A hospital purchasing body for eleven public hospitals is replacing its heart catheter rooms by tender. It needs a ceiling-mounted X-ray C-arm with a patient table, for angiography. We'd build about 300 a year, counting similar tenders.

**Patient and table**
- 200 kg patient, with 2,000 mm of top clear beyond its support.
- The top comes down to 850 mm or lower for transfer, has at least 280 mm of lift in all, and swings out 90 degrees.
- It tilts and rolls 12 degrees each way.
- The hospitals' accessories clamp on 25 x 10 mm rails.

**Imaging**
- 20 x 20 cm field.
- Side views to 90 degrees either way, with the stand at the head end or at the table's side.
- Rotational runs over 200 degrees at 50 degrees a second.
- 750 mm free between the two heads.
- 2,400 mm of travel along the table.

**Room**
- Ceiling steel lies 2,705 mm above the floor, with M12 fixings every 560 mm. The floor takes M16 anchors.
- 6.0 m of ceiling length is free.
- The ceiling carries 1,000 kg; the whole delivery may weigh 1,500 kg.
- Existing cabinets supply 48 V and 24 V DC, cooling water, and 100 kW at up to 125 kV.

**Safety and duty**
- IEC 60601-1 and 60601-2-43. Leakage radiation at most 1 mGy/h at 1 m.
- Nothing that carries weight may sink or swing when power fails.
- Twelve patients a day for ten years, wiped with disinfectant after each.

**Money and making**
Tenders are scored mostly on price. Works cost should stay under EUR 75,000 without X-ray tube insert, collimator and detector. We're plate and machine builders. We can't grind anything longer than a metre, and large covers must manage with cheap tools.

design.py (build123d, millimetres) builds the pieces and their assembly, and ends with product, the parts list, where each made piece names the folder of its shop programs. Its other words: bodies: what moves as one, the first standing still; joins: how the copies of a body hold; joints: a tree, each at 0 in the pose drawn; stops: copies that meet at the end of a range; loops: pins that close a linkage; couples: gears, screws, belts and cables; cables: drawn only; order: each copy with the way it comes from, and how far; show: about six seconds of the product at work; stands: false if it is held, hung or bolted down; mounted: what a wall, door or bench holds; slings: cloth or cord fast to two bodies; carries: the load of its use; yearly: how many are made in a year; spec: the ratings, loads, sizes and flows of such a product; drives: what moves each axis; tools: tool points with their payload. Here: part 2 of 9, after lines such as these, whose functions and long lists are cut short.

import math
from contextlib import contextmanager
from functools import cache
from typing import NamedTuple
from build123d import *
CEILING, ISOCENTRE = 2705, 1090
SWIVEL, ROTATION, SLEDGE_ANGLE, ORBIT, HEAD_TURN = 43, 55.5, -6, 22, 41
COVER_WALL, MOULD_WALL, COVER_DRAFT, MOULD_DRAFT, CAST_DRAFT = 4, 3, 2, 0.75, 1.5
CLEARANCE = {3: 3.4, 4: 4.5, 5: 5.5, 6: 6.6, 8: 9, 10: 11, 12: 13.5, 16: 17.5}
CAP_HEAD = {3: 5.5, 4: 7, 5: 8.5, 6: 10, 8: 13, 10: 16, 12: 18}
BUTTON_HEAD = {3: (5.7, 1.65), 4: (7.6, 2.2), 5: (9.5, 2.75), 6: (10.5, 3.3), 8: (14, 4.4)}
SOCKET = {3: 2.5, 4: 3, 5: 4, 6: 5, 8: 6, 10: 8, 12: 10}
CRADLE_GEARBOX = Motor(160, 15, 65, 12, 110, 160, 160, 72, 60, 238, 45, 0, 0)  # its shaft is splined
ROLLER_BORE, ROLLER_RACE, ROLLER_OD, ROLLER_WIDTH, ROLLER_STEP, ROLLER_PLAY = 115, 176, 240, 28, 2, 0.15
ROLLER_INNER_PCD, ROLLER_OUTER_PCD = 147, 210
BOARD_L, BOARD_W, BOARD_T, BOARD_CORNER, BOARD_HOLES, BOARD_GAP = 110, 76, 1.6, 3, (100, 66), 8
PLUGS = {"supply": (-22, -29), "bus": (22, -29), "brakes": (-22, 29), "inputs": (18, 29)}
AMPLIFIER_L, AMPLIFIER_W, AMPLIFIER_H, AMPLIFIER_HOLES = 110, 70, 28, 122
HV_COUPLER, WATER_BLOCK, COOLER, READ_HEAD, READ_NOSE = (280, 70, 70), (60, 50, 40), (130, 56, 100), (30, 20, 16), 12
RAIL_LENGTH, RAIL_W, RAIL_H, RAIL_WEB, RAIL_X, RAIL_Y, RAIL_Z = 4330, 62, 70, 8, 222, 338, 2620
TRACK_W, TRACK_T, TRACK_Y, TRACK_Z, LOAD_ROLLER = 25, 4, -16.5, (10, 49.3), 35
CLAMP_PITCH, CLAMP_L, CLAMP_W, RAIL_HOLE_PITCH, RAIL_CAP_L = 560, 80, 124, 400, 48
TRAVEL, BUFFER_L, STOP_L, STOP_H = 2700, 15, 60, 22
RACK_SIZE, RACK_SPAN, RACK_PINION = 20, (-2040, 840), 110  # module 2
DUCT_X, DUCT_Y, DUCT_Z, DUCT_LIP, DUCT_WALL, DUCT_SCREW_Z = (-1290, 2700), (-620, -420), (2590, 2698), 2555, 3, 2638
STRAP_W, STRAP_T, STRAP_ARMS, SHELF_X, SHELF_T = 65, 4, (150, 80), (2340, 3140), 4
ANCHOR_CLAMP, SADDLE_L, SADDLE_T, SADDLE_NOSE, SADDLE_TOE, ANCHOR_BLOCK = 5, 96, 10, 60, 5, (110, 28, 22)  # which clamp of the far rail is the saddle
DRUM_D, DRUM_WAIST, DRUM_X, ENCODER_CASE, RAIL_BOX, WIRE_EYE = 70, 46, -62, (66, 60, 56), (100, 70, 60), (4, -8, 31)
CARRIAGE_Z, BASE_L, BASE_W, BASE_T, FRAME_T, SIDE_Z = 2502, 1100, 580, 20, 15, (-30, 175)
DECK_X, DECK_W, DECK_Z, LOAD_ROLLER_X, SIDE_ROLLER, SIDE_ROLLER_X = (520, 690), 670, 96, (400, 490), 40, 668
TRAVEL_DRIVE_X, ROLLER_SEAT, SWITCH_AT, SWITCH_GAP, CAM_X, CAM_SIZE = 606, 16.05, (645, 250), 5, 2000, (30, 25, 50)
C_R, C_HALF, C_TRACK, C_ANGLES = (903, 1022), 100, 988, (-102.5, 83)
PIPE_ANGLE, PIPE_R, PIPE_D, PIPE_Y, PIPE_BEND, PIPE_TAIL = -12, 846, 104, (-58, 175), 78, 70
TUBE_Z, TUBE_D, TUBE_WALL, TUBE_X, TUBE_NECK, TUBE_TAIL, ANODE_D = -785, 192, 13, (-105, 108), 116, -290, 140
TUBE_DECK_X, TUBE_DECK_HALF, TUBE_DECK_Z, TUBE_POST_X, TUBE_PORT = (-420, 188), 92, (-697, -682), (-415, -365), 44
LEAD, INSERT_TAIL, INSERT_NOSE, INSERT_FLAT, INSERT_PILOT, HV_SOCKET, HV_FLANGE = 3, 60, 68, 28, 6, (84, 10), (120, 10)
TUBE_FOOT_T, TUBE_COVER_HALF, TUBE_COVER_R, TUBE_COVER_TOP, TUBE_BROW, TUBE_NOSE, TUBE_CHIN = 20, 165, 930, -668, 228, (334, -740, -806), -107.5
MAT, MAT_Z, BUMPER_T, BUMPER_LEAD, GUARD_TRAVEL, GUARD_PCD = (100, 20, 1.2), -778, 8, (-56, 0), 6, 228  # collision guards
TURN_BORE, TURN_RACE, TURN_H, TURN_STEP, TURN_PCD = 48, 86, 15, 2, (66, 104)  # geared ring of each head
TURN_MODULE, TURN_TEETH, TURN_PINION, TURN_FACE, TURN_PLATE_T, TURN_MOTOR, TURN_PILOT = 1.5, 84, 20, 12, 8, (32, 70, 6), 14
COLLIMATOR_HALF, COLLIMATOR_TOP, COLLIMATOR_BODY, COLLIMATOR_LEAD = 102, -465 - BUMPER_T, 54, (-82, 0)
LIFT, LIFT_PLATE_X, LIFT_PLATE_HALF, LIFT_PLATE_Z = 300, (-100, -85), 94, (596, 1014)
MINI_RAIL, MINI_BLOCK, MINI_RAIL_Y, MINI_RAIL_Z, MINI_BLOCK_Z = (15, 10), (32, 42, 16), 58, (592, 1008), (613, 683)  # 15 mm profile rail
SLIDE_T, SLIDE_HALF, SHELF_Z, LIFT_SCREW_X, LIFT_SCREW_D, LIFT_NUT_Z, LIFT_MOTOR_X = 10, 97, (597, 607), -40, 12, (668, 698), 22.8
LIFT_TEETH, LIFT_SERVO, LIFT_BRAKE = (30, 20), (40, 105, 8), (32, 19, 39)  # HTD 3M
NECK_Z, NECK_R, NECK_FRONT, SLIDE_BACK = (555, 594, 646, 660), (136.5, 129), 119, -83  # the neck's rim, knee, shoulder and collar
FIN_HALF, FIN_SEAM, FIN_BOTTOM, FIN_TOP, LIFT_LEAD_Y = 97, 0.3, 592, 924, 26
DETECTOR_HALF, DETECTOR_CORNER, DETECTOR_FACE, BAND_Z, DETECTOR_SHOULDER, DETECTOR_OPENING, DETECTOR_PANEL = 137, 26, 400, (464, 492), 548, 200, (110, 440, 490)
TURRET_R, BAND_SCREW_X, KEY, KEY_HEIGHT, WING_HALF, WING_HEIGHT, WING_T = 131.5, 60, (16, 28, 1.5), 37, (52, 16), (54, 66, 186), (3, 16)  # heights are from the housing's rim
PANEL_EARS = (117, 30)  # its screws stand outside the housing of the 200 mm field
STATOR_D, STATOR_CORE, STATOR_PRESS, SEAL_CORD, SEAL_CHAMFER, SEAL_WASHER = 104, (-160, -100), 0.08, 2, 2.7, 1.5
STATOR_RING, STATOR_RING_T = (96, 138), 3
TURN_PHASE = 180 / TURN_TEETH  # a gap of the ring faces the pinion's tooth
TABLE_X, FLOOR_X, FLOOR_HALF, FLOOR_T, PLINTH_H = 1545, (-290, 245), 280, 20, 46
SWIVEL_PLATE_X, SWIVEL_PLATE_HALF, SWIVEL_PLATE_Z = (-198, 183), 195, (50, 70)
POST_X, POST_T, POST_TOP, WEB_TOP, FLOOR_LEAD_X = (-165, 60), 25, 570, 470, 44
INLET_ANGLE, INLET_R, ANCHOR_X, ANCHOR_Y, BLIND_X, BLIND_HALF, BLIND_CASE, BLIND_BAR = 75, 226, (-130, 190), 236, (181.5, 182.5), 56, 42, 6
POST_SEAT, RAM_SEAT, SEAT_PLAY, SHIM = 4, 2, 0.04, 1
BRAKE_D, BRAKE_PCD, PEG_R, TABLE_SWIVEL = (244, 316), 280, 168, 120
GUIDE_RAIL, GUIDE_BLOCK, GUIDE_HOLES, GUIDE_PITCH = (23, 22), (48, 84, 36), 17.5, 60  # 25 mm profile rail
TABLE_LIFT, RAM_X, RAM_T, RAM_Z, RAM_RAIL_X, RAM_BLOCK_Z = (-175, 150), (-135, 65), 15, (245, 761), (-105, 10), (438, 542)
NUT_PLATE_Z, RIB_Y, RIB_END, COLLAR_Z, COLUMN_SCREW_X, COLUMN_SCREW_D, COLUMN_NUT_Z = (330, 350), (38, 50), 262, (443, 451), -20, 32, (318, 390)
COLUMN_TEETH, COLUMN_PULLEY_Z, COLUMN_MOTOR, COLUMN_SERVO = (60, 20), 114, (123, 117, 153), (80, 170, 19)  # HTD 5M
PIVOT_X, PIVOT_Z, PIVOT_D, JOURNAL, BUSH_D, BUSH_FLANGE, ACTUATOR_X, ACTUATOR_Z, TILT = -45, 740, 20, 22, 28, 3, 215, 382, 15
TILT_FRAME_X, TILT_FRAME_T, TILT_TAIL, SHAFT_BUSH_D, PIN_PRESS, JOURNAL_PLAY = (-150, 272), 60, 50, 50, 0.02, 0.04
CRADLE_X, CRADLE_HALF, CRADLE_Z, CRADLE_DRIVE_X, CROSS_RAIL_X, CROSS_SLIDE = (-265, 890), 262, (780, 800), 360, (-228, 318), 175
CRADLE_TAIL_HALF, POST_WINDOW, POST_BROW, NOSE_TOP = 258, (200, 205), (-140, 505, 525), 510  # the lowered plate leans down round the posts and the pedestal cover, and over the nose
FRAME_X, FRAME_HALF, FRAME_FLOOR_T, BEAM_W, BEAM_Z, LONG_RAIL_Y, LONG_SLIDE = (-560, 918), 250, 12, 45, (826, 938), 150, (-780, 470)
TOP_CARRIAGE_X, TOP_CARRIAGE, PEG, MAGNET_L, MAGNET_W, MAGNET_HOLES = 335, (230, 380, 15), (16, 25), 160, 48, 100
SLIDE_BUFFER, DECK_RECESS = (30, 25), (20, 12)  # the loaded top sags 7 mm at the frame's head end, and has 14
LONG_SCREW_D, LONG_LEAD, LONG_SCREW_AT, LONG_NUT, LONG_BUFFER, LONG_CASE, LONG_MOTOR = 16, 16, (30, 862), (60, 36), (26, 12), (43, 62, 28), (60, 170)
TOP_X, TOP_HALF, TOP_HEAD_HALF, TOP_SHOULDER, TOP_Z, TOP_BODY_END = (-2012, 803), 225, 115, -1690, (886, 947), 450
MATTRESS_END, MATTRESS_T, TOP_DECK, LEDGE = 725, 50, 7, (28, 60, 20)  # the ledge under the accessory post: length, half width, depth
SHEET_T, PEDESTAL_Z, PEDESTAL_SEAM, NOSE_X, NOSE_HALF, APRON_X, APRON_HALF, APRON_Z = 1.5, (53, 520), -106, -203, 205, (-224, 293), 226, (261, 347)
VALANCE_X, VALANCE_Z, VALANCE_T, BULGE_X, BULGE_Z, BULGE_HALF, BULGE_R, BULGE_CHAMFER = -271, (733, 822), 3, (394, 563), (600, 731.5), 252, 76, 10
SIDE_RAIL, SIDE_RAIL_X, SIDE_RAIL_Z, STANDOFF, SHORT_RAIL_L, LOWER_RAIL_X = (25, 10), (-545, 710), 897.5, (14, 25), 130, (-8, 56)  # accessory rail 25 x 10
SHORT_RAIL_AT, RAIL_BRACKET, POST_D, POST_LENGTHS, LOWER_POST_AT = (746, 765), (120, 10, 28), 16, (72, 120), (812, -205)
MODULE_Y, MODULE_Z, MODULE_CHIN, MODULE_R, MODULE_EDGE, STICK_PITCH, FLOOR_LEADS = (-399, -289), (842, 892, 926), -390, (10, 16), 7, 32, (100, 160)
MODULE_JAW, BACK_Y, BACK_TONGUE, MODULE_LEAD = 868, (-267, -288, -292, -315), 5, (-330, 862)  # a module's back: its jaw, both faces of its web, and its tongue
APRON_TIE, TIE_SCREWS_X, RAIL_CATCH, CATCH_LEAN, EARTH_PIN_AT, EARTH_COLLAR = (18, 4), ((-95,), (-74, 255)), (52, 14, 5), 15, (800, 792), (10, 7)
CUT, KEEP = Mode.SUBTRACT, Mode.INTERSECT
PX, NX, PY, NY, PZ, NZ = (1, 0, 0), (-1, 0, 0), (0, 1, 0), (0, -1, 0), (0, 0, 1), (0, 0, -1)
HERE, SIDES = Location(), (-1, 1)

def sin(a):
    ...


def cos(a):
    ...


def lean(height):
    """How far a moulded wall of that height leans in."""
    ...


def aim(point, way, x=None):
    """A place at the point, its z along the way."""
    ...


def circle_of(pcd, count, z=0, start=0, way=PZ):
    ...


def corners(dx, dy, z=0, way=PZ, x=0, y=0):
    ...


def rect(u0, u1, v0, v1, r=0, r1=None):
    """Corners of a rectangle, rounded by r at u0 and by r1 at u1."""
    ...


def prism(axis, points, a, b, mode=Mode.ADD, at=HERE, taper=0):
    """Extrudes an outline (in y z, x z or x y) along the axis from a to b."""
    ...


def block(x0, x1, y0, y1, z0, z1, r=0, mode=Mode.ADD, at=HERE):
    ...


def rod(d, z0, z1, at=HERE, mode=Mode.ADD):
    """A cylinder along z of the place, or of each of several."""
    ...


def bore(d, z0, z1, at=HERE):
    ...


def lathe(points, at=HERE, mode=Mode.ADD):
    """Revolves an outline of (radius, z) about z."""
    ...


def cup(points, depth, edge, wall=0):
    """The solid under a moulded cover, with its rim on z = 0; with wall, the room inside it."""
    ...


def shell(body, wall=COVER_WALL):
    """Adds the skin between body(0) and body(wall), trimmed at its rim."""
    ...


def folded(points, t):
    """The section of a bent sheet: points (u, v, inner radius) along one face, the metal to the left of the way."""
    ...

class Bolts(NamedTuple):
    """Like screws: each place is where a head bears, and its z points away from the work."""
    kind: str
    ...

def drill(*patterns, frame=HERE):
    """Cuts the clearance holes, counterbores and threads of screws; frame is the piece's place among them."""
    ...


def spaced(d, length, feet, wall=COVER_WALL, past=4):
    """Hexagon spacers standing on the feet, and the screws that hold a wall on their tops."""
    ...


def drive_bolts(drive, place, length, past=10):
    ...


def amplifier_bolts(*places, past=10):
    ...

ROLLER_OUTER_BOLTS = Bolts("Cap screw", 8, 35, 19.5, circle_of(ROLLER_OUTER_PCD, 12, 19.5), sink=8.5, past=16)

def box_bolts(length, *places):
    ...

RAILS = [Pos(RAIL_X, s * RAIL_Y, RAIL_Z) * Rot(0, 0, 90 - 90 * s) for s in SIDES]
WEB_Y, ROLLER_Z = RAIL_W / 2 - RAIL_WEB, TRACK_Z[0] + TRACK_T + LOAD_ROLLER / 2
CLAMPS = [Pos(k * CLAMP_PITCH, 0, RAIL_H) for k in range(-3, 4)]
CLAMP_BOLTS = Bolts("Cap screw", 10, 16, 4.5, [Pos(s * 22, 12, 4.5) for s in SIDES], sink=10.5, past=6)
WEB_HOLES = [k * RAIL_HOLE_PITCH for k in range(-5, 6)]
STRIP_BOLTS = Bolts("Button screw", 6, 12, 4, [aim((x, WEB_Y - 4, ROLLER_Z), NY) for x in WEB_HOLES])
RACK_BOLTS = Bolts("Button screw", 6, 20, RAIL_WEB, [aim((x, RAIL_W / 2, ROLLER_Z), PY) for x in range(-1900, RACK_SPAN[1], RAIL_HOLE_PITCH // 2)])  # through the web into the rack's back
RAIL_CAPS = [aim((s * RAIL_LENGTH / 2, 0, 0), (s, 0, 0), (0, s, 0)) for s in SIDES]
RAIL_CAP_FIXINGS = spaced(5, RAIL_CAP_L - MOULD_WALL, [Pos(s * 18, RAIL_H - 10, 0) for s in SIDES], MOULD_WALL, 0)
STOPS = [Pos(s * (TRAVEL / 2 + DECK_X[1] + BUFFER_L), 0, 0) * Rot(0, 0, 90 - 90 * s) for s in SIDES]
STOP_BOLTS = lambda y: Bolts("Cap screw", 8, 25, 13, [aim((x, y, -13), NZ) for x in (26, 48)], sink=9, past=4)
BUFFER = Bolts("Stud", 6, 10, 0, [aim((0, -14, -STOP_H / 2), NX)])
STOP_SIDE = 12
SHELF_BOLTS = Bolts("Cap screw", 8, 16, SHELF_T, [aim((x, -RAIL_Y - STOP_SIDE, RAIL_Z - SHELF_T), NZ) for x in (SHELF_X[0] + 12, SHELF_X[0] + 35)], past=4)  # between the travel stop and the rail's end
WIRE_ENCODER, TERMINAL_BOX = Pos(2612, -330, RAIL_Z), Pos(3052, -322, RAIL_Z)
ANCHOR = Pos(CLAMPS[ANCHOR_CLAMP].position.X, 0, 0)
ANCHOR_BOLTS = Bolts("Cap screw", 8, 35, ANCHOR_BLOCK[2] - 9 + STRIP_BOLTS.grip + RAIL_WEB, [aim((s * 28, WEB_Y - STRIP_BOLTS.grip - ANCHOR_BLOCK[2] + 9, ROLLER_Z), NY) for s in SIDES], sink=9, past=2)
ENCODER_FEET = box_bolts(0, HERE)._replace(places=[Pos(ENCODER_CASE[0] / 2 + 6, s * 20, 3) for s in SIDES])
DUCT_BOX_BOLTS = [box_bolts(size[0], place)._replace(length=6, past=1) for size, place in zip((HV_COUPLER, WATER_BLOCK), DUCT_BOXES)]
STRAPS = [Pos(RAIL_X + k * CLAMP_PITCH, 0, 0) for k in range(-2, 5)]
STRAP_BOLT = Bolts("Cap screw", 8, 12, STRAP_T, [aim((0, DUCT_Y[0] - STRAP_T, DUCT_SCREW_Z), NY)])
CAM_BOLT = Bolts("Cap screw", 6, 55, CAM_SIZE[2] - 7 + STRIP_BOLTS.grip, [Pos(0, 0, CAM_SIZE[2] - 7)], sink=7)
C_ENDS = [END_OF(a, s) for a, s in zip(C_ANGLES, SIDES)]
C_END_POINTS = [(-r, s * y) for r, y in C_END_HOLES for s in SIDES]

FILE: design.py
WEDGE_BOLTS = Bolts("Cap screw", 8, 25, 5, [C_ENDS[1] * Pos(x, y, 5) for x, y in C_END_POINTS], sink=30)
LIFT_PLATE_BOLTS = Bolts("Cap screw", 8, 20, 6, [aim((LIFT_PLATE_X[0] + 6, y, z), PX) for y in (-40, 40) for z in (920, 990)], sink=9, past=16)
END_CAP_BOLTS = Bolts("Button screw", 4, 25, 14, [Pos(-960, s * 40, TUBE_FOOT_T + 14) for s in SIDES], past=4)
PIPE = Rot(0, PIPE_ANGLE, 0)
PIPE_BOLTS = Bolts("Button screw", 5, 12, MOULD_WALL, [Rot(0, s * 2.1, 0) * aim((-C_R[0] + MOULD_WALL, 0, 0), PX) for s in SIDES], past=6)
C_PORTS = [Rot(0, a, 0) * aim((-C_R[0], 0, 0), PX) for a in (-55, PIPE_ANGLE, 72)]
POST_ANGLE = -69
POST_BOLTS = Bolts("Cap screw", 8, 30, 18, [Rot(0, POST_ANGLE, 0) * aim((-C_R[0] + 18, s * 24, 0), PX) for s in SIDES], past=6)
DECK_BOLTS = Bolts("Cap screw", 8, 25, 6, [Pos(x, s * y, TUBE_DECK_Z[0] + 6) for x, y in ((sum(TUBE_POST_X) / 2, 24), (173, 65)) for s in SIDES], sink=9)
TUBE = aim((0, 0, TUBE_Z), PX, PZ)  # z along the tube, x toward the port
TUBE_BOLTS = Bolts("Cap screw", 5, 16, 8, [Pos(x + s * 5, y, TUBE_DECK_Z[0] + 8) for x, s in zip(TUBE_X, SIDES) for y in (-14, 14)], sink=7)  # blind, in the caps' flanges
TUBE_CAP_BOLTS = [Bolts("Cap screw", 5, 20, 10, circle_of(TUBE_D - TUBE_WALL, 6, x + s * 10, 30, (0, 0, s))) for x, s in zip(TUBE_X, SIDES)]
HV_SOCKET_BOLTS = Bolts("Cap screw", 5, 12, 4, circle_of(102, 4, TUBE_X[1] + 14), sink=6)
HV_PLUG_BOLTS = Bolts("Cap screw", 5, 12, 5, circle_of(102, 4, TUBE_X[1] + 10 + HV_FLANGE[1] + 5, 45))
TUBE_COOLER = aim((-215, 92, TUBE_DECK_Z[0]), NZ, PX)
STATOR_BOLTS = Bolts("Cap screw", 4, 10, STATOR_RING_T, circle_of(STATOR_RING[1] - 12, 4, STATOR_CORE[1] + STATOR_RING_T, 45))
TUBE_PORTS = Bolts("Stud", 10, 10, 0, [*(aim((41 * cos(a), 41 * sin(a), TUBE_TAIL), NZ) for a in (45, -85)), Pos(0, -72, TUBE_X[1] + 10)], past=6)  # stator socket, oil outlet and inlet
TUBE_SEALS = [aim((0, 0, x), (0, 0, -s)) for x, s in zip(TUBE_X, SIDES)]
INSERT_BOLT = Bolts("Cap screw", 10, 25, 10 + SEAL_WASHER, [aim((0, 0, TUBE_TAIL - SEAL_WASHER), NZ)])
TUBE_COVERS = [aim((0, s / 2, 0), (0, s, 0), (-s, 0, 0)) for s in SIDES]
TUBE_COVER_FIXINGS = [spaced(5, TUBE_COVER_HALF - COVER_WALL - y, [aim((x, s * y, z), (0, s, 0))], past=0) for s in SIDES for x, y, z in ((-390, 40, -755), (179, 95, -750))]
MATS = [aim((TUBE_NOSE[0], s / 2, MAT_Z), (cos(COVER_DRAFT), s * sin(COVER_DRAFT), 0), (-sin(COVER_DRAFT), s * cos(COVER_DRAFT), 0)) * Pos(MAT[0] / 2 + 4, 0, 0) for s in SIDES]
TURN_OUTER_BOLTS = Bolts("Cap screw", 5, 20, TURN_PLATE_T, circle_of(TURN_PCD[1], 4, -TURN_PLATE_T, 0, NZ))
TURN_INNER_BOLTS = Bolts("Cap screw", 5, 12, 3, circle_of(TURN_PCD[0], 4, TURN_H + TURN_STEP + 3, 45), sink=7)
TURN_MOTOR_AT = aim((TURN_MODULE * (TURN_TEETH + TURN_PINION) / 2, 0, TURN_H + TURN_STEP + TURN_PLATE_T), NZ, NX)
TURN_MOTOR_BOLTS = Bolts("Cap screw", 3, 10, 4.5, [TURN_MOTOR_AT * Pos(0, s * 12, 4.5) for s in SIDES], sink=3.5)
TURN_PINION_AT = TURN_MOTOR_AT * Pos(0, 0, TURN_PLATE_T + TURN_STEP + 1)
COLLIMATOR_RING = Pos(0, 0, TUBE_DECK_Z[1])
DECK_RING, DECK_RING_BOLTS = COLLIMATOR_RING * Rot(0, 0, TURN_PHASE + HEAD_TURN), TURN_OUTER_BOLTS._replace(sink=7)
COLLIMATOR_FLOOR = TUBE_DECK_Z[1] + TURN_H + TURN_STEP + TURN_PLATE_T
COLLIMATOR_BOLTS = Bolts("Cap screw", 5, 12, 5, corners(40, COLLIMATOR_BODY + 8, COLLIMATOR_FLOOR + 5), past=4)
COLLIMATOR_COVER_BOLTS = Bolts("Button screw", 4, 10, MOULD_WALL + 0.1, [aim((x, s * (COLLIMATOR_HALF + 0.1), COLLIMATOR_FLOOR - TURN_PLATE_T / 2), (0, s, 0)) for x in (-30, 30) for s in SIDES])
SLIDE_X = LIFT_PLATE_X[1] + MINI_BLOCK[2]
MINI_RAILS = [aim((SLIDE_X, s * MINI_RAIL_Y, 0), NX, PZ) for s in SIDES]
MINI_RAIL_BOLTS = Bolts("Cap screw", 3, 12, 5.5, [Pos(z, 0, 5.5) for z in range(MINI_RAIL_Z[0] + 28, MINI_RAIL_Z[1] - 20, 40)], sink=4.5, past=6)
MINI_BLOCKS = [p * Pos(z, 0, 0) for p in MINI_RAILS for z in MINI_BLOCK_Z]
MINI_BLOCK_BOLTS = Bolts("Cap screw", 3, 12, 8.5, corners(10, 12.5, MINI_BLOCK[2] + 8.5), sink=6.5)
LIFT_NUT_BOLTS = Bolts("Cap screw", 5, 25, 15, [aim((LIFT_PLATE_X[0], s * 9, sum(LIFT_NUT_Z) / 2), NX) for s in SIDES])
SHELF_JOINT = Bolts("Countersunk screw", 4, 20, SHELF_Z[1] - SHELF_Z[0], [aim((SLIDE_X + SLIDE_T / 2, y, SHELF_Z[0]), NZ) for y in (-80, -36, 36, 80)])
DETECTOR_RING = Pos(0, 0, SHELF_Z[0] - TURN_H - TURN_STEP)
DETECTOR_PLATE_Z = DETECTOR_RING.position.Z - TURN_PLATE_T
LIFT_SCREW = Pos(LIFT_SCREW_X, 0, SHELF_Z[1])
LIFT_BEARING_BOLTS = Bolts("Cap screw", 4, 12, 5, [LIFT_SCREW * Pos(0, s * 20, 5) for s in SIDES], past=4)
LIFT_MOTOR = aim((LIFT_MOTOR_X, 0, SHELF_Z[1] + 67), NZ, PX)
LIFT_MOTOR_FIXINGS = spaced(5, 61, [Pos(LIFT_MOTOR_X, s * 42, SHELF_Z[1]) for s in SIDES], 6)
LIFT_PULLEY_Z = SHELF_Z[1] + LIFT_BRAKE[2] + 3
SLIDE_COVER_BOLTS = Bolts("Button screw", 4, 10, MOULD_WALL + 0.1, [aim((SLIDE_X + SLIDE_T / 2, s * (SLIDE_HALF + MOULD_WALL + 0.1), z), (0, s, 0)) for z in (700, 960) for s in SIDES])
NECK_BOLTS = Bolts("Button screw", 4, 10, MOULD_WALL + 0.3, [aim((SLIDE_X + SLIDE_T / 2, s * (SLIDE_HALF + MOULD_WALL + 0.3), NECK_Z[3] - 7.5), (0, s, 0)) for s in SIDES])
FIN_BOLTS = Bolts("Button screw", 4, 10, MOULD_WALL, [aim((LIFT_PLATE_X[0] + 6, s * FIN_HALF, z), (0, s, 0)) for z in (648, 860) for s in SIDES])
FIN_AMPLIFIER = aim((LIFT_PLATE_X[0], 0, 795), NX, PZ)
PANEL_FIXINGS = spaced(5, DETECTOR_PLATE_Z - DETECTOR_PANEL[2], corners(*PANEL_EARS, DETECTOR_PLATE_Z, NZ), 10)
GUARD_SWITCHES = circle_of(GUARD_PCD, 4, DETECTOR_PLATE_Z, 45)
HOUSING_BOLT = Bolts("Button screw", 4, 10, MOULD_WALL, [Pos(0, 0, TURN_PLATE_T + MOULD_WALL)])
HOUSING_BOLTS = HOUSING_BOLT.moved(*GUARD_SWITCHES)
BAND_MID, BAND_LIP = sum(BAND_Z) / 2, 29
BAND_BOLTS = [Bolts("Forming screw", 3, 10, MOULD_WALL, [aim((s * BAND_SCREW_X, s * (DETECTOR_HALF - lean(20)), BAND_MID + up * 21.5), (0, s * cos(MOULD_DRAFT), up * sin(MOULD_DRAFT))) for s in SIDES]) for up in SIDES]
DETECTOR_CAP = aim((0, 0, BAND_MID - MOULD_WALL / 2), NZ, PX)
DETECTOR_SIDES = [Rot(0, 0, a) * aim((DETECTOR_HALF, 0, BAND_MID + MOULD_WALL / 2), (cos(MOULD_DRAFT), 0, sin(MOULD_DRAFT)), PY) for a in range(0, 360, 90)]  # y runs up from the housing's rim
DETECTOR_KEYS = [p * Pos(0, KEY_HEIGHT, 0) for p in DETECTOR_SIDES]


TABLE = Pos(TABLE_X, 0, 0)
TABLE_BEARING = Pos(0, 0, FLOOR_T)
SWIVEL_PLATE_BOLTS = Bolts("Cap screw", 8, 45, ROLLER_WIDTH, circle_of(ROLLER_INNER_PCD, 12, FLOOR_T + ROLLER_STEP, 15, NZ), past=4)
PLINTH_FIXINGS = spaced(5, PLINTH_H - FLOOR_T - COVER_WALL, [Pos(x, s * 228, FLOOR_T) for x in (-60, 135) for s in SIDES], past=12)
FLOOR_SOCKET = Rot(0, 0, INLET_ANGLE) * Pos(INLET_R, 0, 0) * Rot(0, 0, 90)
SWIVEL_ENCODER = Rot(0, 0, -45) * Pos(ROLLER_OD / 2 - 5, 0, SWIVEL_PLATE_Z[1])
BLIND_BOLTS = Bolts("Cap screw", 4, 10, 3, [Pos(BLIND_X[1] - BLIND_CASE - 9, s * 16, SWIVEL_PLATE_Z[1] + 3) for s in SIDES])
BLIND_BAR_BOLTS = Bolts("Cap screw", 4, 16, BLIND_BAR, [aim((BLIND_X[1] - 8, s * 25, NUT_PLATE_Z[0] - BLIND_BAR), NZ) for s in SIDES])
BRAKE_LEAD = Rot(0, 0, 345) * Pos(BRAKE_PCD / 2, 0, SWIVEL_PLATE_Z[0])
BRAKE_BOLTS = Bolts("Countersunk screw", 6, 30, SWIVEL_PLATE_Z[1] - SWIVEL_PLATE_Z[0], circle_of(BRAKE_PCD, 6, SWIVEL_PLATE_Z[1], 30))
RAM_HALF = SWIVEL_PLATE_HALF - POST_T + POST_SEAT - SHIM - GUIDE_BLOCK[2] + RAM_SEAT
RAM_RAILS = [aim((x, s * (RAM_HALF - RAM_SEAT), sum(RAM_Z) / 2), (0, s, 0), PZ) for s in SIDES for x in RAM_RAIL_X]
RAM_BLOCKS = [[p * Pos(z - sum(RAM_Z) / 2, 0, 0) for z in RAM_BLOCK_Z] for p in RAM_RAILS]
FRAME_Z = CRADLE_Z[1] + GUIDE_BLOCK[2]
CARRIAGE_PLATE_Z = FRAME_Z + FRAME_FLOOR_T + GUIDE_BLOCK[2]
CROSS_RAILS = [Pos(x, 0, CRADLE_Z[1]) * Rot(0, 0, 90) for x in CROSS_RAIL_X]
CROSS_BLOCKS = [[p * Pos(s * 42.5, 0, 0) for s in SIDES] for p in CROSS_RAILS]
LONG_RAILS = [Pos(TOP_CARRIAGE_X + sum(LONG_SLIDE) / 2, s * LONG_RAIL_Y, FRAME_Z + FRAME_FLOOR_T) for s in SIDES]
LONG_BLOCKS = [[p * Pos(s * 66 - sum(LONG_SLIDE) / 2, 0, 0) for s in SIDES] for p in LONG_RAILS]
RAIL_LENGTHS = {"Ram": RAM_Z[1] - RAM_Z[0], "Cross": 2 * CROSS_SLIDE + 172, "Long": LONG_SLIDE[1] - LONG_SLIDE[0] + 220}


def rail_bolts(name):
    gaps = (RAIL_LENGTHS[name] - 30) // GUIDE_PITCH
    return Bolts("Cap screw", 6, 25, 13, [Pos((k - gaps / 2) * GUIDE_PITCH, 0, 13) for k in range(gaps + 1)], sink=9, past=8)


def block_bolts(plate, blocks=((HERE,),)):
    """Flush in a plate of that thickness, into the guide blocks."""
    return Bolts("Countersunk screw", 6, 5 * round(plate / 5 + 2), plate, corners(GUIDE_HOLES, GUIDE_HOLES, GUIDE_BLOCK[2] + plate)).moved(*(p for row in blocks for p in row))


COLUMN_SCREW = Pos(COLUMN_SCREW_X, 0, SWIVEL_PLATE_Z[1])
THRUST_BOLTS = Bolts("Cap screw", 8, 25, 12, corners(40, 40, 12), past=6).moved(COLUMN_SCREW)
COLUMN_NUT_BOLTS = Bolts("Cap screw", 8, 30, NUT_PLATE_Z[1] - NUT_PLATE_Z[0], circle_of(68, 4, NUT_PLATE_Z[1] - SWIVEL_PLATE_Z[1], 45)).moved(COLUMN_SCREW)
COLUMN_DRIVE = aim(COLUMN_MOTOR, NZ, PX)
COLUMN_MOTOR_FIXINGS = spaced(6, COLUMN_MOTOR[2] - 8 - SWIVEL_PLATE_Z[1], [Pos(COLUMN_MOTOR[0] + i * 49, COLUMN_MOTOR[1] + j * 49, SWIVEL_PLATE_Z[1]) for i, j in ((1, 1), (1, -1), (-1, 1))], 8, 12)
COLUMN_BELT = Pos(COLUMN_SCREW_X, 0, COLUMN_PULLEY_Z) * Rot(0, 0, math.degrees(math.atan2(COLUMN_MOTOR[1], COLUMN_MOTOR[0] - COLUMN_SCREW_X)))
TABLE_BOARD, TABLE_AMPLIFIERS = aim((POST_X[0] + 6, 0, 380), NX, PY), [aim((POST_X[0] + 6, y, 220), NX, PZ) for y in (-90, 0, 90)]
TABLE_RELAY, TABLE_SWITCH = (aim((POST_X[0] + 6, s * 105, 360), NX, PZ) for s in SIDES)
PEDESTAL_BOLTS = Bolts("Button screw", 4, 10, SHEET_T, [aim((x, s * (SWIVEL_PLATE_HALF + SHEET_T), z), (0, s, 0)) for x, z in ((140, 61), (-60, 240), (-60, 500)) for s in SIDES])
NOSE_FIXINGS = spaced(4, NOSE_HALF - SWIVEL_PLATE_HALF, [aim((-130, s * SWIVEL_PLATE_HALF, z), (0, s, 0)) for z in (100, 385) for s in SIDES], SHEET_T, 0)
PEDESTAL_CUFF = aim((SWIVEL_PLATE_X[1] + SHEET_T, -135, 106), PX, NY)
COLLAR_BOLTS = Bolts("Cap screw", 5, 16, 8, [Pos(x, s * sum(RIB_Y) / 2, COLLAR_Z[1]) for x in (200, 250) for s in SIDES])
APRON_BOLTS = [Bolts("Button screw", 4, 10, SHEET_T, [aim((x, s * (APRON_HALF + SHEET_T), sum(COLLAR_Z) / 2 - 0.5), (0, s, 0)) for x in xs for s in SIDES]) for xs in ((-150, -100), (-60, 255))]
TILT_PIVOTS = [aim((PIVOT_X, s * RAM_HALF, PIVOT_Z), (0, s, 0)) for s in SIDES]  # z = 0 is the outer face of the lug
TIE_Z = APRON_Z[1] + 13
TIE_BOLTS = [Bolts("Button screw", 4, 6, SHEET_T, [aim((x, s * (APRON_HALF + SHEET_T), TIE_Z), (0, s, 0)) for x in xs for s in SIDES]) for xs in TIE_SCREWS_X]
CRADLE_PIVOTS = [aim((x + s * (BUSH_FLANGE + RAM_T), 0, PIVOT_Z), (s, 0, 0), PZ) for x, s in zip(TILT_FRAME_X, SIDES)]
ACTUATOR_PINS = [aim((ACTUATOR_X, -RIB_Y[1], z), NY) for z in (ACTUATOR_Z, PIVOT_Z)]
CRADLE_DRIVE = aim((CRADLE_DRIVE_X, 0, PIVOT_Z), NX, PY)
CRADLE_BOLTS = drive_bolts(CRADLE_GEARBOX, CRADLE_DRIVE, 30)
# Each bar holds about 1050 N sideways; at 15 degrees, with the patient, 860 N pull across the table and 610 N along it
CROSS_MAGNETS = [Pos(x, 0, CRADLE_Z[1]) * Rot(0, 0, 90) for x in (-178, 715, 775)]
LONG_MAGNETS = [Pos(TOP_CARRIAGE_X, s * 95, FRAME_Z + FRAME_FLOOR_T) for s in SIDES]
MAGNET_BOLT = lambda plate: block_bolts(plate)._replace(places=[Pos(s * MAGNET_HOLES / 2, 0, GUIDE_BLOCK[2] + plate) for s in SIDES])
PEGS = lambda places: Bolts("Stud", 8, 10, 0, places, past=10)
SWIVEL_PEGS = PEGS([Rot(0, 0, s * (180 - TABLE_SWIVEL - 2 * math.degrees(math.asin(PEG[0] / 2 / PEG_R)))) * Pos(PEG_R, 0, FLOOR_T) for s in SIDES] + [aim((-PEG_R, 0, SWIVEL_PLATE_Z[0]), NZ)])
CROSS_BUFFERS = Bolts("Stud", 12, 10, 0, [Pos(276, s * (CROSS_SLIDE + SLIDE_BUFFER[0]), CRADLE_Z[1]) for s in SIDES] + [aim((276, 0, FRAME_Z), NZ)], past=10)
FRAME_TOP = FRAME_Z + FRAME_FLOOR_T
LONG_ENDS = [TOP_CARRIAGE_X + d + s * (LONG_NUT[0] / 2 + LONG_BUFFER[1]) for d, s in zip(LONG_SLIDE, SIDES)]  # inner faces of the screw's bearings
LONG_SCREW = aim((0, *LONG_SCREW_AT), PX, PZ)
LONG_DRIVE_BOLTS = Bolts("Cap screw", 6, 30, LONG_CASE[2] - 7, [Pos(x, LONG_SCREW_AT[0] + s * 21, FRAME_TOP + LONG_CASE[2] - 7) for x in (LONG_ENDS[0] - 33, LONG_ENDS[0] - 10, LONG_ENDS[1] + 12) for s in SIDES], sink=7, past=4)
LONG_NUT_BOLTS = block_bolts(TOP_CARRIAGE[2])._replace(places=corners(20, 11, CARRIAGE_PLATE_Z + TOP_CARRIAGE[2], x=TOP_CARRIAGE_X, y=LONG_SCREW_AT[0]))
FRAME_AMPLIFIER, CROSS_ENCODER = Pos(-50, -30, FRAME_TOP), Pos(815, 59.5, FRAME_TOP)
BEAMS = [Pos(sum(FRAME_X) / 2, 0, 0) * Rot(0, 0, 90 - 90 * s) for s in SIDES]
BEAM_BOLTS = Bolts("Cap screw", 8, 20, FRAME_FLOOR_T, [Pos(x, FRAME_HALF - BEAM_W - 14, FRAME_Z + FRAME_FLOOR_T) for x in range(-678, 679, 113)], past=2)
BEAM_END_BOLTS = Bolts("Button screw", 5, 12, VALANCE_T, [aim((s * ((FRAME_X[1] - FRAME_X[0]) / 2 + VALANCE_T), FRAME_HALF - 5, z), (s, 0, 0)) for s in SIDES for z in (845, 915)])
SIDE_RAIL_SEATS = [aim((x, FRAME_HALF, SIDE_RAIL_Z), PY) for x in (-700, -470, 0, 470, 700)]
SIDE_RAIL_BOLTS = Bolts("Countersunk screw", 6, 45, STANDOFF[1] + SIDE_RAIL[1], [p * Pos(0, 0, STANDOFF[1] + SIDE_RAIL[1]) for p in SIDE_RAIL_SEATS])
USED_SEATS = lambda places, n: [p for p in places if SIDE_RAIL_X[0] < (BEAMS[n] * p).position.X < SIDE_RAIL_X[1]]
TOP_BOLTS = Bolts("Cap screw", 10, 45, 32, corners(80, 105, CARRIAGE_PLATE_Z + TOP_CARRIAGE[2] + 32, x=TOP_CARRIAGE_X), sink=16, past=4)
RAIL_CATCHES = [aim((SIDE_RAIL_X[1] - 10, s * (FRAME_HALF + STANDOFF[1] + SIDE_RAIL[1]), SIDE_RAIL_Z), (0, s, 0), (sin(CATCH_LEAN), 0, -cos(CATCH_LEAN))) for s in SIDES]
CATCH_BOLT = Bolts("Button screw", 5, 12, RAIL_CATCH[2], [Pos(0, 0, RAIL_CATCH[2])], past=2)
EARTH_PINS = Bolts("Stud", 6, 7, 0, [aim((EARTH_PIN_AT[0], s * CRADLE_TAIL_HALF, EARTH_PIN_AT[1]), (0, s, 0)) for s in SIDES], past=2)
VALANCE_BOLTS = Bolts("Button screw", 5, 12, VALANCE_T, [aim((x, s * (CRADLE_HALF + VALANCE_T), sum(CRADLE_Z) / 2), (0, s, 0)) for x in (-240, 440) for s in SIDES])
SHORT_RAILS = [aim((SHORT_RAIL_AT[0], s * (CRADLE_TAIL_HALF - 1 + STANDOFF[1]), SHORT_RAIL_AT[1]), (0, s, 0), PX) for s in SIDES]
SHORT_RAIL_BOLTS = Bolts("Countersunk screw", 6, 45, STANDOFF[1] + SIDE_RAIL[1], [Pos(s * 45, 0, SIDE_RAIL[1]) for s in SIDES])
SHORT_RAIL_SEATS = [[rail * p * Pos(0, 0, -SHORT_RAIL_BOLTS.grip) for p in SHORT_RAIL_BOLTS.places] for rail in SHORT_RAILS]
RAIL_POSTS = [Pos(TOP_X[1] - 14, 0, TOP_Z[1]), aim((*LOWER_POST_AT, CRADLE_Z[0]), NZ, PX)]
POST_FOOT_BOLTS = [Bolts("Cap screw", 8, 35, 20, [p * aim((0, 0, -LEDGE[2]), NZ)]) for p in RAIL_POSTS]
PAN_BOARD = aim((762, 110, CRADLE_Z[0]), NZ, PX)
STOP_SOCKET, LEVEL_SWITCH = (aim((735, y, CRADLE_Z[0]), NZ, PX) for y in (-75, -135))

POST_RAILS = [p * aim((0, SIDE_RAIL[1] / 2, n + SIDE_RAIL[0] / 2), NY, PX) for p, n in zip(RAIL_POSTS, POST_LENGTHS)]
POST_RAIL_BOLT = Bolts("Cap screw", 5, 35, SIDE_RAIL[0], [aim((0, SIDE_RAIL[0] / 2, SIDE_RAIL[1] / 2), PY)])
PAN_FIXINGS = spaced(5, CRADLE_Z[0] - VALANCE_Z[0] - COVER_WALL, [aim((x, s * 234, CRADLE_Z[0]), NZ) for x in (600, 840) for s in SIDES], past=12)
BULGE_FIXINGS = spaced(5, CRADLE_Z[0] - BULGE_Z[0] - COVER_WALL, [aim((sum(BULGE_X) / 2, s * 120, CRADLE_Z[0]), NZ) for s in SIDES], COVER_WALL + 0.2, 12)
BULGE, PAN, FOOT_COVER = aim((0, 0, BULGE_Z[1]), NZ, PX), aim((0, 0, VALANCE_Z[1]), NZ, PX), Pos(0, 0, BEAM_Z[0])
PAN_CUFF, PAN_LEADS = aim((806, -30, VALANCE_Z[0]), NZ), aim((740, 20, VALANCE_Z[0]), NZ)
TABLE_HOSE_RING = aim((712, 0, 472), (0.6, 0, 0.8), PY)
MODULE_SLOPE = math.degrees(math.atan2(MODULE_Z[2] - MODULE_Z[1], MODULE_Y[1] - MODULE_Y[0]))
ON_MODULE = lambda x: Pos(x, MODULE_Y[0], MODULE_Z[1]) * Rot(MODULE_SLOPE, 0, 0) * Pos(0, 58, 0)
MODULE_FLOOR = lambda y: MODULE_Z[0] + lean(MODULE_Y[1] - y)
MODULE_FRONT = Vector(0, MODULE_CHIN - MODULE_Y[0], MODULE_FLOOR(MODULE_CHIN) - MODULE_Z[1]).normalized()  # down the front from its upper corner
STOP_BUTTON = aim(Vector(38, MODULE_Y[0], MODULE_Z[1]) + MODULE_FRONT * 22.5, MODULE_FRONT.cross(Vector(PX)), PX)
MODULE_CLAMP = lambda width: aim((width / 2, -FRAME_HALF - STANDOFF[1] - SIDE_RAIL[1] / 2, MODULE_JAW), NZ)
MODULE_BOLTS = lambda width: Bolts("Button screw", 4, 8, MOULD_WALL, [aim((x, BACK_Y[3] + 11, MODULE_FLOOR(BACK_Y[3] + 11)), (0, -sin(MOULD_DRAFT), -cos(MOULD_DRAFT))) for x in (20, width - 20)])
STICK_SEATS = lambda width, count: [ON_MODULE(width / 2 + STICK_PITCH * (k - (count - 1) / 2)) for k in range(count)]


# ======== Standard parts and bought units used on several links ========
def make_fastener(kind, d, length):
    with BuildPart() as part:
        rod(d, -length, 0)
        top, key, deep = 0, SOCKET[d] * 0.8, 0.5 * d
        if kind == "Cap screw":  # ISO 4762
            r, top, key = CAP_HEAD[d] / 2, d, SOCKET[d]
            rod(2 * r, 0, top)
        elif kind in ("Button screw", "Forming screw"):  # ISO 7380; its dome is two cones
            r, top, deep = BUTTON_HEAD[d][0] / 2, BUTTON_HEAD[d][1], 0.35 * d
            lathe([(0, 0), (r, 0), (0.85 * r, 0.55 * top), (0.52 * r, top), (0, top)])
        elif kind == "Countersunk screw":  # ISO 10642
            lathe([(0, 0), (1.12 * d, 0), (0, -1.12 * d)])
        elif kind == "Set screw":  # ISO 4026
            key = d / 2
        else:  # male-female hexagon spacer
            top = float(kind.split()[1])
            extrude(Face(Wire.make_polygon([(d * cos(a), d * sin(a)) for a in range(0, 360, 60)])), amount=top)
            bore(d, top - spacer_thread(d, top), top)
            return part.part
        prism("z", [(key / 2 / cos(30) * cos(a), key / 2 / cos(30) * sin(a)) for a in range(0, 360, 60)], top - deep, top, CUT)
    return part.part


def spacer_thread(d, length):
    return min(2.4 * d, length - 1)


def make_gearmotor(drive):
    """Flange on z = 0, gearbox behind it, and motor, brake and encoder along +x."""
    half, square = drive.flange / 2, drive.square / 2
    with BuildPart() as part:
        block(-half, half, -half, half, -drive.plate, 0, 6)
        rod(drive.pilot - 0.04, 0, 4)
        lathe([(0, 0), (drive.body / 2, 0), (drive.body / 2, -drive.length, -5), (0, -drive.length)])
        prism("x", rect(-square, square, -drive.axis - square, -drive.axis + square, 8), 0, drive.reach - 55)
        rod(drive.square - 2, drive.reach - 55, drive.reach - 22, aim((0, 0, -drive.axis), PX))  # brake
        rod(drive.square - 12, drive.reach - 22, drive.reach, aim((0, 0, -drive.axis), PX))  # encoder and sockets
        bore(drive.shaft + 0.06, -40, 4)
        bore(drive.shaft + 10, -30, -20)
        bore(CLEARANCE[drive.screw], -drive.plate, 0, corners(drive.holes, drive.holes))
    return part.part


def make_drive_shaft(drive, length, seat):
    """A gearmotor's output shaft, with its key on +x over the last 'seat' millimetres."""
    with BuildPart() as part:
        lathe([(0, -39.9), (drive.shaft / 2 - 0.01, -39.9), (drive.shaft / 2 - 0.01, length - 1), (drive.shaft / 2 - 1, length), (0, length)])
        rod(drive.shaft + 9.8, -29.95, -20.05)
        block(0, drive.key_top, -drive.key / 2 + 0.01, drive.key / 2 - 0.01, length - seat + 1, length - 2)
    return part.part


def make_servo(square, length, shaft):
    """A straight servo motor with brake and encoder: face on z = 0, body behind it."""
    with BuildPart() as part:
        block(-square / 2, square / 2, -square / 2, square / 2, -0.8 * length, 0, square / 10)
        rod(square - 4, -length, -0.8 * length)
        rod(0.6 * square - 0.04, 0, 2)
        bore(shaft + 0.06, -0.6 * length, 2)
        bore(0.6 * square, -0.5 * length, -0.1 * length)
        drill(servo_bolts(square, HERE))
    return part.part


def servo_bolts(square, place):
    d, plate = (6, 8) if square > 50 else (3, 6)
    return Bolts("Cap screw", d, 2 * plate if d > 3 else 12, plate, corners(0.39 * square, 0.39 * square, plate)).moved(place)


def make_rotor(square, length, shaft, out):
    """That motor's rotor, with a flat on its shaft."""
    with BuildPart() as part:
        rod(shaft - 0.02, -0.6 * length + 0.1, out)
        rod(0.6 * square - 1, -0.5 * length + 0.05, -0.1 * length - 0.05)
        block(shaft * 0.4, shaft, -shaft, shaft, 6, out, mode=CUT)
    return part.part


def make_pulley(pitch, teeth, width, flanged=False):
    """A toothed belt pulley along z from 0; the small one of a pair has flanges, which keep the belt on."""
    r = pitch * teeth / (2 * math.pi) - 0.09 * pitch
    with BuildPart() as part:
        rod(2 * r, 0, width)
        bore(0.62 * pitch, 1, width - 1, circle_of(2 * r - 0.2 * pitch, teeth))
        if flanged:
            rod(2 * r + 1.6 * pitch, -1, 0, [HERE, Pos(0, 0, width + 1)])
    return part.part


def make_belt(pitch, teeth, apart, z0, z1):
    """A closed toothed belt round pulleys of those teeth at the origin and 'apart' along x."""
    def loop(grow):
        a, b = (pitch * n / (2 * math.pi) - 0.09 * pitch + grow for n in teeth)
        c = (a - b) / apart
        s = math.sqrt(1 - c * c)
        return [(a * c, a * s), ("arc", -a, 0), (a * c, -a * s), (apart + b * c, -b * s), ("arc", apart + b, 0), (apart + b * c, b * s)]
    with BuildPart() as part:
        prism("z", loop(0.28 * pitch), z0, z1)
        prism("z", loop(0.02), z0, z1, CUT)
    return part.part


def race(r, z0, z1, grow):
    """The line between the two rings of a bearing, from z0 up to z1."""
    mid, deep = (z0 + z1) / 2, (z1 - z0) / 5
    return [(r + grow, z0), (r + grow, mid - deep), (r + grow + deep, mid), (r + grow, mid + deep), (r + grow, z1)]


def make_roller_bearing_outer():
    with BuildPart() as part:
        lathe([*race(ROLLER_RACE / 2, 0, ROLLER_WIDTH, 0.03), (ROLLER_OD / 2 - 0.01, ROLLER_WIDTH), (ROLLER_OD / 2 - 0.01, 0)])
        drill(ROLLER_OUTER_BOLTS)
    return part.part


def make_roller_bearing_inner():
    top = ROLLER_WIDTH + ROLLER_STEP
    with BuildPart() as part:
        lathe([*race(ROLLER_RACE / 2, 0, ROLLER_WIDTH, -0.03), (ROLLER_RACE / 2 - 0.03, top), (ROLLER_BORE / 2, top), (ROLLER_BORE / 2, 0)])
        bore(ROLLER_RACE, 0, ROLLER_STEP)
        bore(CLEARANCE[8], 0, top, circle_of(ROLLER_INNER_PCD, 12, start=15))
    return part.part


def make_track_roller(d, width, collar, collar_d, thread, length):
    """A stud-type track roller on its spacer washer; the washer's face is on z = 0."""
    with BuildPart() as part:
        rod(thread, -length, 0)
        rod(collar_d, 0, collar)
        lathe([(0, collar), (d / 2, collar), (d / 2, collar + width, -0.6), (0, collar + width)])
        bore(d - 8, collar + width - 0.5, collar + width)
    return part.part


def make_node_board():
    """Fuses the 24 V, switches two brakes while both stop channels are live, reads switches and speaks CAN"""
    with BuildPart() as part:
        block(-BOARD_L / 2, BOARD_L / 2, -BOARD_W / 2, BOARD_W / 2, 0, BOARD_T, BOARD_CORNER)
        bore(3.2, 0, BOARD_T, corners(BOARD_HOLES[0] / 2, BOARD_HOLES[1] / 2))
        for name, (x, y) in PLUGS.items():  # pegs of the Micro-Fit 3.0 headers
            bore(3, 0, BOARD_T, [Pos(x + dx, y + math.copysign(4.32, y)) for dx in {"inputs": (-3.85, 3.85), "supply": (-2.35, 2.35)}.get(name, (0,))])
    return part.part


def make_servo_amplifier():
    with BuildPart() as part:
        block(-AMPLIFIER_HOLES / 2 - 6, AMPLIFIER_HOLES / 2 + 6, -AMPLIFIER_W / 2, AMPLIFIER_W / 2, 0, 3, 3)
        block(-AMPLIFIER_L / 2, AMPLIFIER_L / 2, -AMPLIFIER_W / 2, AMPLIFIER_W / 2, 3, AMPLIFIER_H, 3)
        for y in range(-25, 26, 10):  # cooling fins
            block(-AMPLIFIER_L / 2, AMPLIFIER_L / 2, y - 2, y + 2, AMPLIFIER_H - 6, AMPLIFIER_H, mode=CUT)
        drill(amplifier_bolts(HERE))
    return part.part


def make_switch_box(length, width, height):
    """A contactor, switch or terminal box on a foot with two screw holes."""
    with BuildPart() as part:
        block(-length / 2 - 12, length / 2 + 12, -width / 2, width / 2, 0, 3, 2)
        block(-length / 2, length / 2, -width / 2, width / 2, 3, height, 3)
        drill(box_bolts(length, HERE))
    return part.part


def make_read_head(nose):
    """Its nose passes through the plate and reads a coded magnetic tape, which is not drawn"""
    with BuildPart() as part:
        add(make_switch_box(*READ_HEAD))
        rod(READ_NOSE, -nose, 0)
    return part.part


# ======== Ceiling ========
def rail_section():
    """y runs outward to the web, z up from the underside."""
    w, lip = RAIL_W / 2, 2
    a, b = TRACK_Y - TRACK_W / 2 - 0.2, TRACK_Y + TRACK_W / 2 + 0.2
    def seat(z, up):
        floor, roof, top = z, z + up * (TRACK_T + 0.15), z + up * (TRACK_T + lip)
        return [(-w, top), (a + lip, top), (a + lip, roof), (a, roof), (a, floor), (b, floor), (b, roof), (b - lip, roof), (b - lip, top), (WEB_Y, top, 2)]
    return [(w, RAIL_H, 2), (w, 0, 2), (-w, 0, 1), *seat(TRACK_Z[0], 1), *seat(TRACK_Z[1] + TRACK_T, -1)[::-1], (-w, RAIL_H, 2)]


def make_rail():
    with BuildPart() as part:
        prism("x", rail_section(), -RAIL_LENGTH / 2, RAIL_LENGTH / 2)
        drill(CLAMP_BOLTS.moved(*CLAMPS), STRIP_BOLTS, RACK_BOLTS, ANCHOR_BOLTS.moved(ANCHOR), RAIL_CAP_FIXINGS[0].moved(*RAIL_CAPS))
        drill(*(STOP_BOLTS(s * STOP_SIDE).moved(p) for s, p in zip(SIDES, STOPS)))
        drill(SHELF_BOLTS, frame=RAILS[0])
    return part.part


def make_rail_track():
    with BuildPart() as part:
        block(-RAIL_LENGTH / 2 + 0.2, RAIL_LENGTH / 2 - 0.2, -TRACK_W / 2, TRACK_W / 2, 0, TRACK_T)
    return part.part


def make_switch_strip():
    """Carries the cams of the travel switches."""
    with BuildPart() as part:
        block(WEB_HOLES[0] - 30, WEB_HOLES[-1] + 30, WEB_Y - STRIP_BOLTS.grip, WEB_Y, ROLLER_Z - 12.5, ROLLER_Z + 12.5)
        drill(STRIP_BOLTS, ANCHOR_BOLTS.moved(ANCHOR))
    return part.part


def make_switch_cam():
    """Trips a limit switch 10 mm before the carriage meets its buffers"""
    length, height, reach = CAM_SIZE
    with BuildPart() as part:
        block(-length / 2, length / 2, -height / 2, height / 2, 0, reach)
        drill(CAM_BOLT)
    return part.part


def make_limit_switch():
    """Its head faces the open side of the far rail."""
    with BuildPart() as part:
        add(make_switch_box(50, 30, 50))
        rod(18, 0, RAIL_Y - RAIL_W / 2 - SWITCH_GAP - SWITCH_AT[1], aim((0, 0, RAIL_Z + ROLLER_Z - CARRIAGE_Z - DECK_Z - FRAME_T), PY))
    return part.part


def make_travel_rack():
    """Rack and pinion are drawn to their pitch lines."""
    with BuildPart() as part:
        block(*RACK_SPAN, WEB_Y - RACK_SIZE, WEB_Y, ROLLER_Z - RACK_SIZE / 2, ROLLER_Z + RACK_SIZE / 2)
        drill(RACK_BOLTS)
    return part.part


def make_rail_clamp():
    with BuildPart() as part:
        block(-CLAMP_L / 2, CLAMP_L / 2, -CLAMP_W / 2, CLAMP_W / 2, 0, CEILING - RAIL_Z - RAIL_H, 4)
        drill(CLAMP_BOLTS)
        bore(CLEARANCE[12], 0, 20, [Pos(0, s * 46, 0) for s in SIDES])  # M12 ceiling bolts
    return part.part


def saddle_section():
    """A ceiling clamp that reaches round the rail: its nose hooks over the upper lip, and its toe lies under the rail."""
    w, t, top, wing = RAIL_W / 2, SADDLE_T, CEILING - RAIL_Z, CLAMP_W / 2 + 10
    return [(-wing, top, 1), (-wing, RAIL_H, 2), (-w - t, RAIL_H, 2), (-w - t, SADDLE_NOSE, 3), (-w - 0.3, SADDLE_NOSE, 1), (-w - 0.3, RAIL_H, 1), (w, RAIL_H, 1), (w, -0.3, 1),
            (-w, -0.3, 1), (-w, -SADDLE_TOE, 1), (w + t, -SADDLE_TOE, 4), (w + t, RAIL_H, 2), (wing, RAIL_H, 2), (wing, top, 1)]


def make_rail_saddle():
    """Takes the carriage's braking thrust to the ceiling."""
    with BuildPart() as part:
        prism("x", saddle_section(), -SADDLE_L / 2, SADDLE_L / 2)
        drill(CLAMP_BOLTS.moved(Pos(0, 0, RAIL_H)), ANCHOR_BOLTS)
        bore(CLEARANCE[12], RAIL_H, CEILING - RAIL_Z, [Pos(0, s * (CLAMP_W / 2 - 5), 0) for s in SIDES])  # M12 ceiling bolts
    return part.part


def make_anchor_block():
    """Lies in the rail behind the rollers' path, and clamps the web to the saddle."""
    (length, height, t), back = ANCHOR_BLOCK, WEB_Y - STRIP_BOLTS.grip
    with BuildPart() as part:
        prism("y", rect(-length / 2, length / 2, ROLLER_Z - height / 2, ROLLER_Z + height / 2), back - t, back)
        drill(ANCHOR_BOLTS)
    return part.part


def rail_cap_body(wall):
    return cup(rect(-RAIL_W / 2, RAIL_W / 2, 0.3, RAIL_H, 4.5), RAIL_CAP_L, 4, wall)


def make_rail_cap():
    with BuildPart() as part:
        shell(rail_cap_body, MOULD_WALL)
        for z in TRACK_Z:  # ribs shut the tracks in
            prism("z", rect(2 - RAIL_W / 2, RAIL_W / 2 - 2, z + 0.8, z + TRACK_T - 0.8), RAIL_CAP_L - 2, 0, taper=MOULD_DRAFT)
        drill(RAIL_CAP_FIXINGS[1])
        bore(WIRE_EYE[0], RAIL_CAP_L - MOULD_WALL - 1, RAIL_CAP_L, Pos(*WIRE_EYE[1:]))  # the encoder's draw wire passes one of the caps
    return part.part


def make_travel_stop():
    with BuildPart() as part:
        block(0, STOP_L, -30, 30, -STOP_H, 0)
        drill(*(STOP_BOLTS(s * STOP_SIDE) for s in SIDES), BUFFER, BUFFER.moved(Pos(0, 28, 0)))
    return part.part


def make_buffer():
    with BuildPart() as part:
        rod(BUFFER.d, -BUFFER.length, 0)
        lathe([(0, 0), (10, 0), (10, BUFFER_L, -1.5), (0, BUFFER_L)])
    return part.part


def make_encoder_shelf():
    back = -RAIL_Y + RAIL_W / 2 + 50
    with BuildPart() as part:
        prism("x", folded([(back, RAIL_Z + RAIL_H), (back, RAIL_Z, SHELF_T), (-RAIL_Y - RAIL_W / 2, RAIL_Z)], SHELF_T), *SHELF_X)
        drill(SHELF_BOLTS, ENCODER_FEET.moved(WIRE_ENCODER), box_bolts(RAIL_BOX[0], TERMINAL_BOX))
    return part.part


def make_wire_encoder():
    """The flanged drum stands upright, with its wire nozzle toward the carriage and the encoder's case behind it."""
    (length, width, height), r, waist = ENCODER_CASE, DRUM_D / 2, DRUM_WAIST / 2
    with BuildPart() as part:
        block(DRUM_X, length / 2 + 12, -width / 2, width / 2, 0, 3, 2)
        block(-length / 2, length / 2, -width / 2, width / 2, 3, height, 8)
        lathe([(0, 0), (r, 0), (r, 10), (waist, 20), (waist, height - 14), (r, height - 4), (r, height + 6), (0, height + 6)], Pos(DRUM_X, 0, 0))
        rod(12, 0, 95, aim((DRUM_X, -16, height / 2 + 3), NX))
        drill(ENCODER_FEET)
    return part.part


def make_terminal_box():
    """Its lid faces the room, and has a screw in each corner."""
    length, width, height = RAIL_BOX
    with BuildPart() as part:
        add(make_switch_box(*RAIL_BOX))
        rod(7, 0, 1.5, [aim((i * (length / 2 - 10), -width / 2, height / 2 + j * (height / 2 - 9)), NY) for i in SIDES for j in SIDES])
    return part.part


def duct_section():
    (y0, y1), (z0, z1), t, z = DUCT_Y, DUCT_Z, DUCT_WALL, DUCT_SCREW_Z
    groove = lambda at: [(y0, at + 3), (y0 + 2, at + 3), (y0 + 2, at - 3), (y0, at - 3)]
    return [(y0, z1, 1), *groove(z + 16), *groove(z - 16), (y0, z0, STRAP_T + 0.5), (y1 - t, z0, 2), (y1 - t, DUCT_LIP, 1), (y1, DUCT_LIP, 1), (y1, z0 + t, 3), (y0 + t, z0 + t, 2),
            (y0 + t, z - 26), (y0 + 8, z - 21), (y0 + 8, z + 21), (y0 + t, z + 26), (y0 + t, z1, 1)]


def make_cable_duct():
    with BuildPart() as part:
        prism("x", duct_section(), *DUCT_X)
        drill(STRAP_BOLT.moved(*STRAPS), *DUCT_BOX_BOLTS)
    return part.part


def make_duct_strap():
    y, z, t = DUCT_Y[0], DUCT_Z[0], STRAP_T
    with BuildPart() as part:
        prism("x", folded([(y + STRAP_ARMS[0], z), (y, z, t), (y, CEILING, t), (y - STRAP_ARMS[1], CEILING)], t), -STRAP_W / 2, STRAP_W / 2)
        drill(STRAP_BOLT)
        bore(CLEARANCE[12], -t, 0, [Pos(0, y - d, CEILING) for d in (32, 62)])  # M12 ceiling bolts
    return part.part
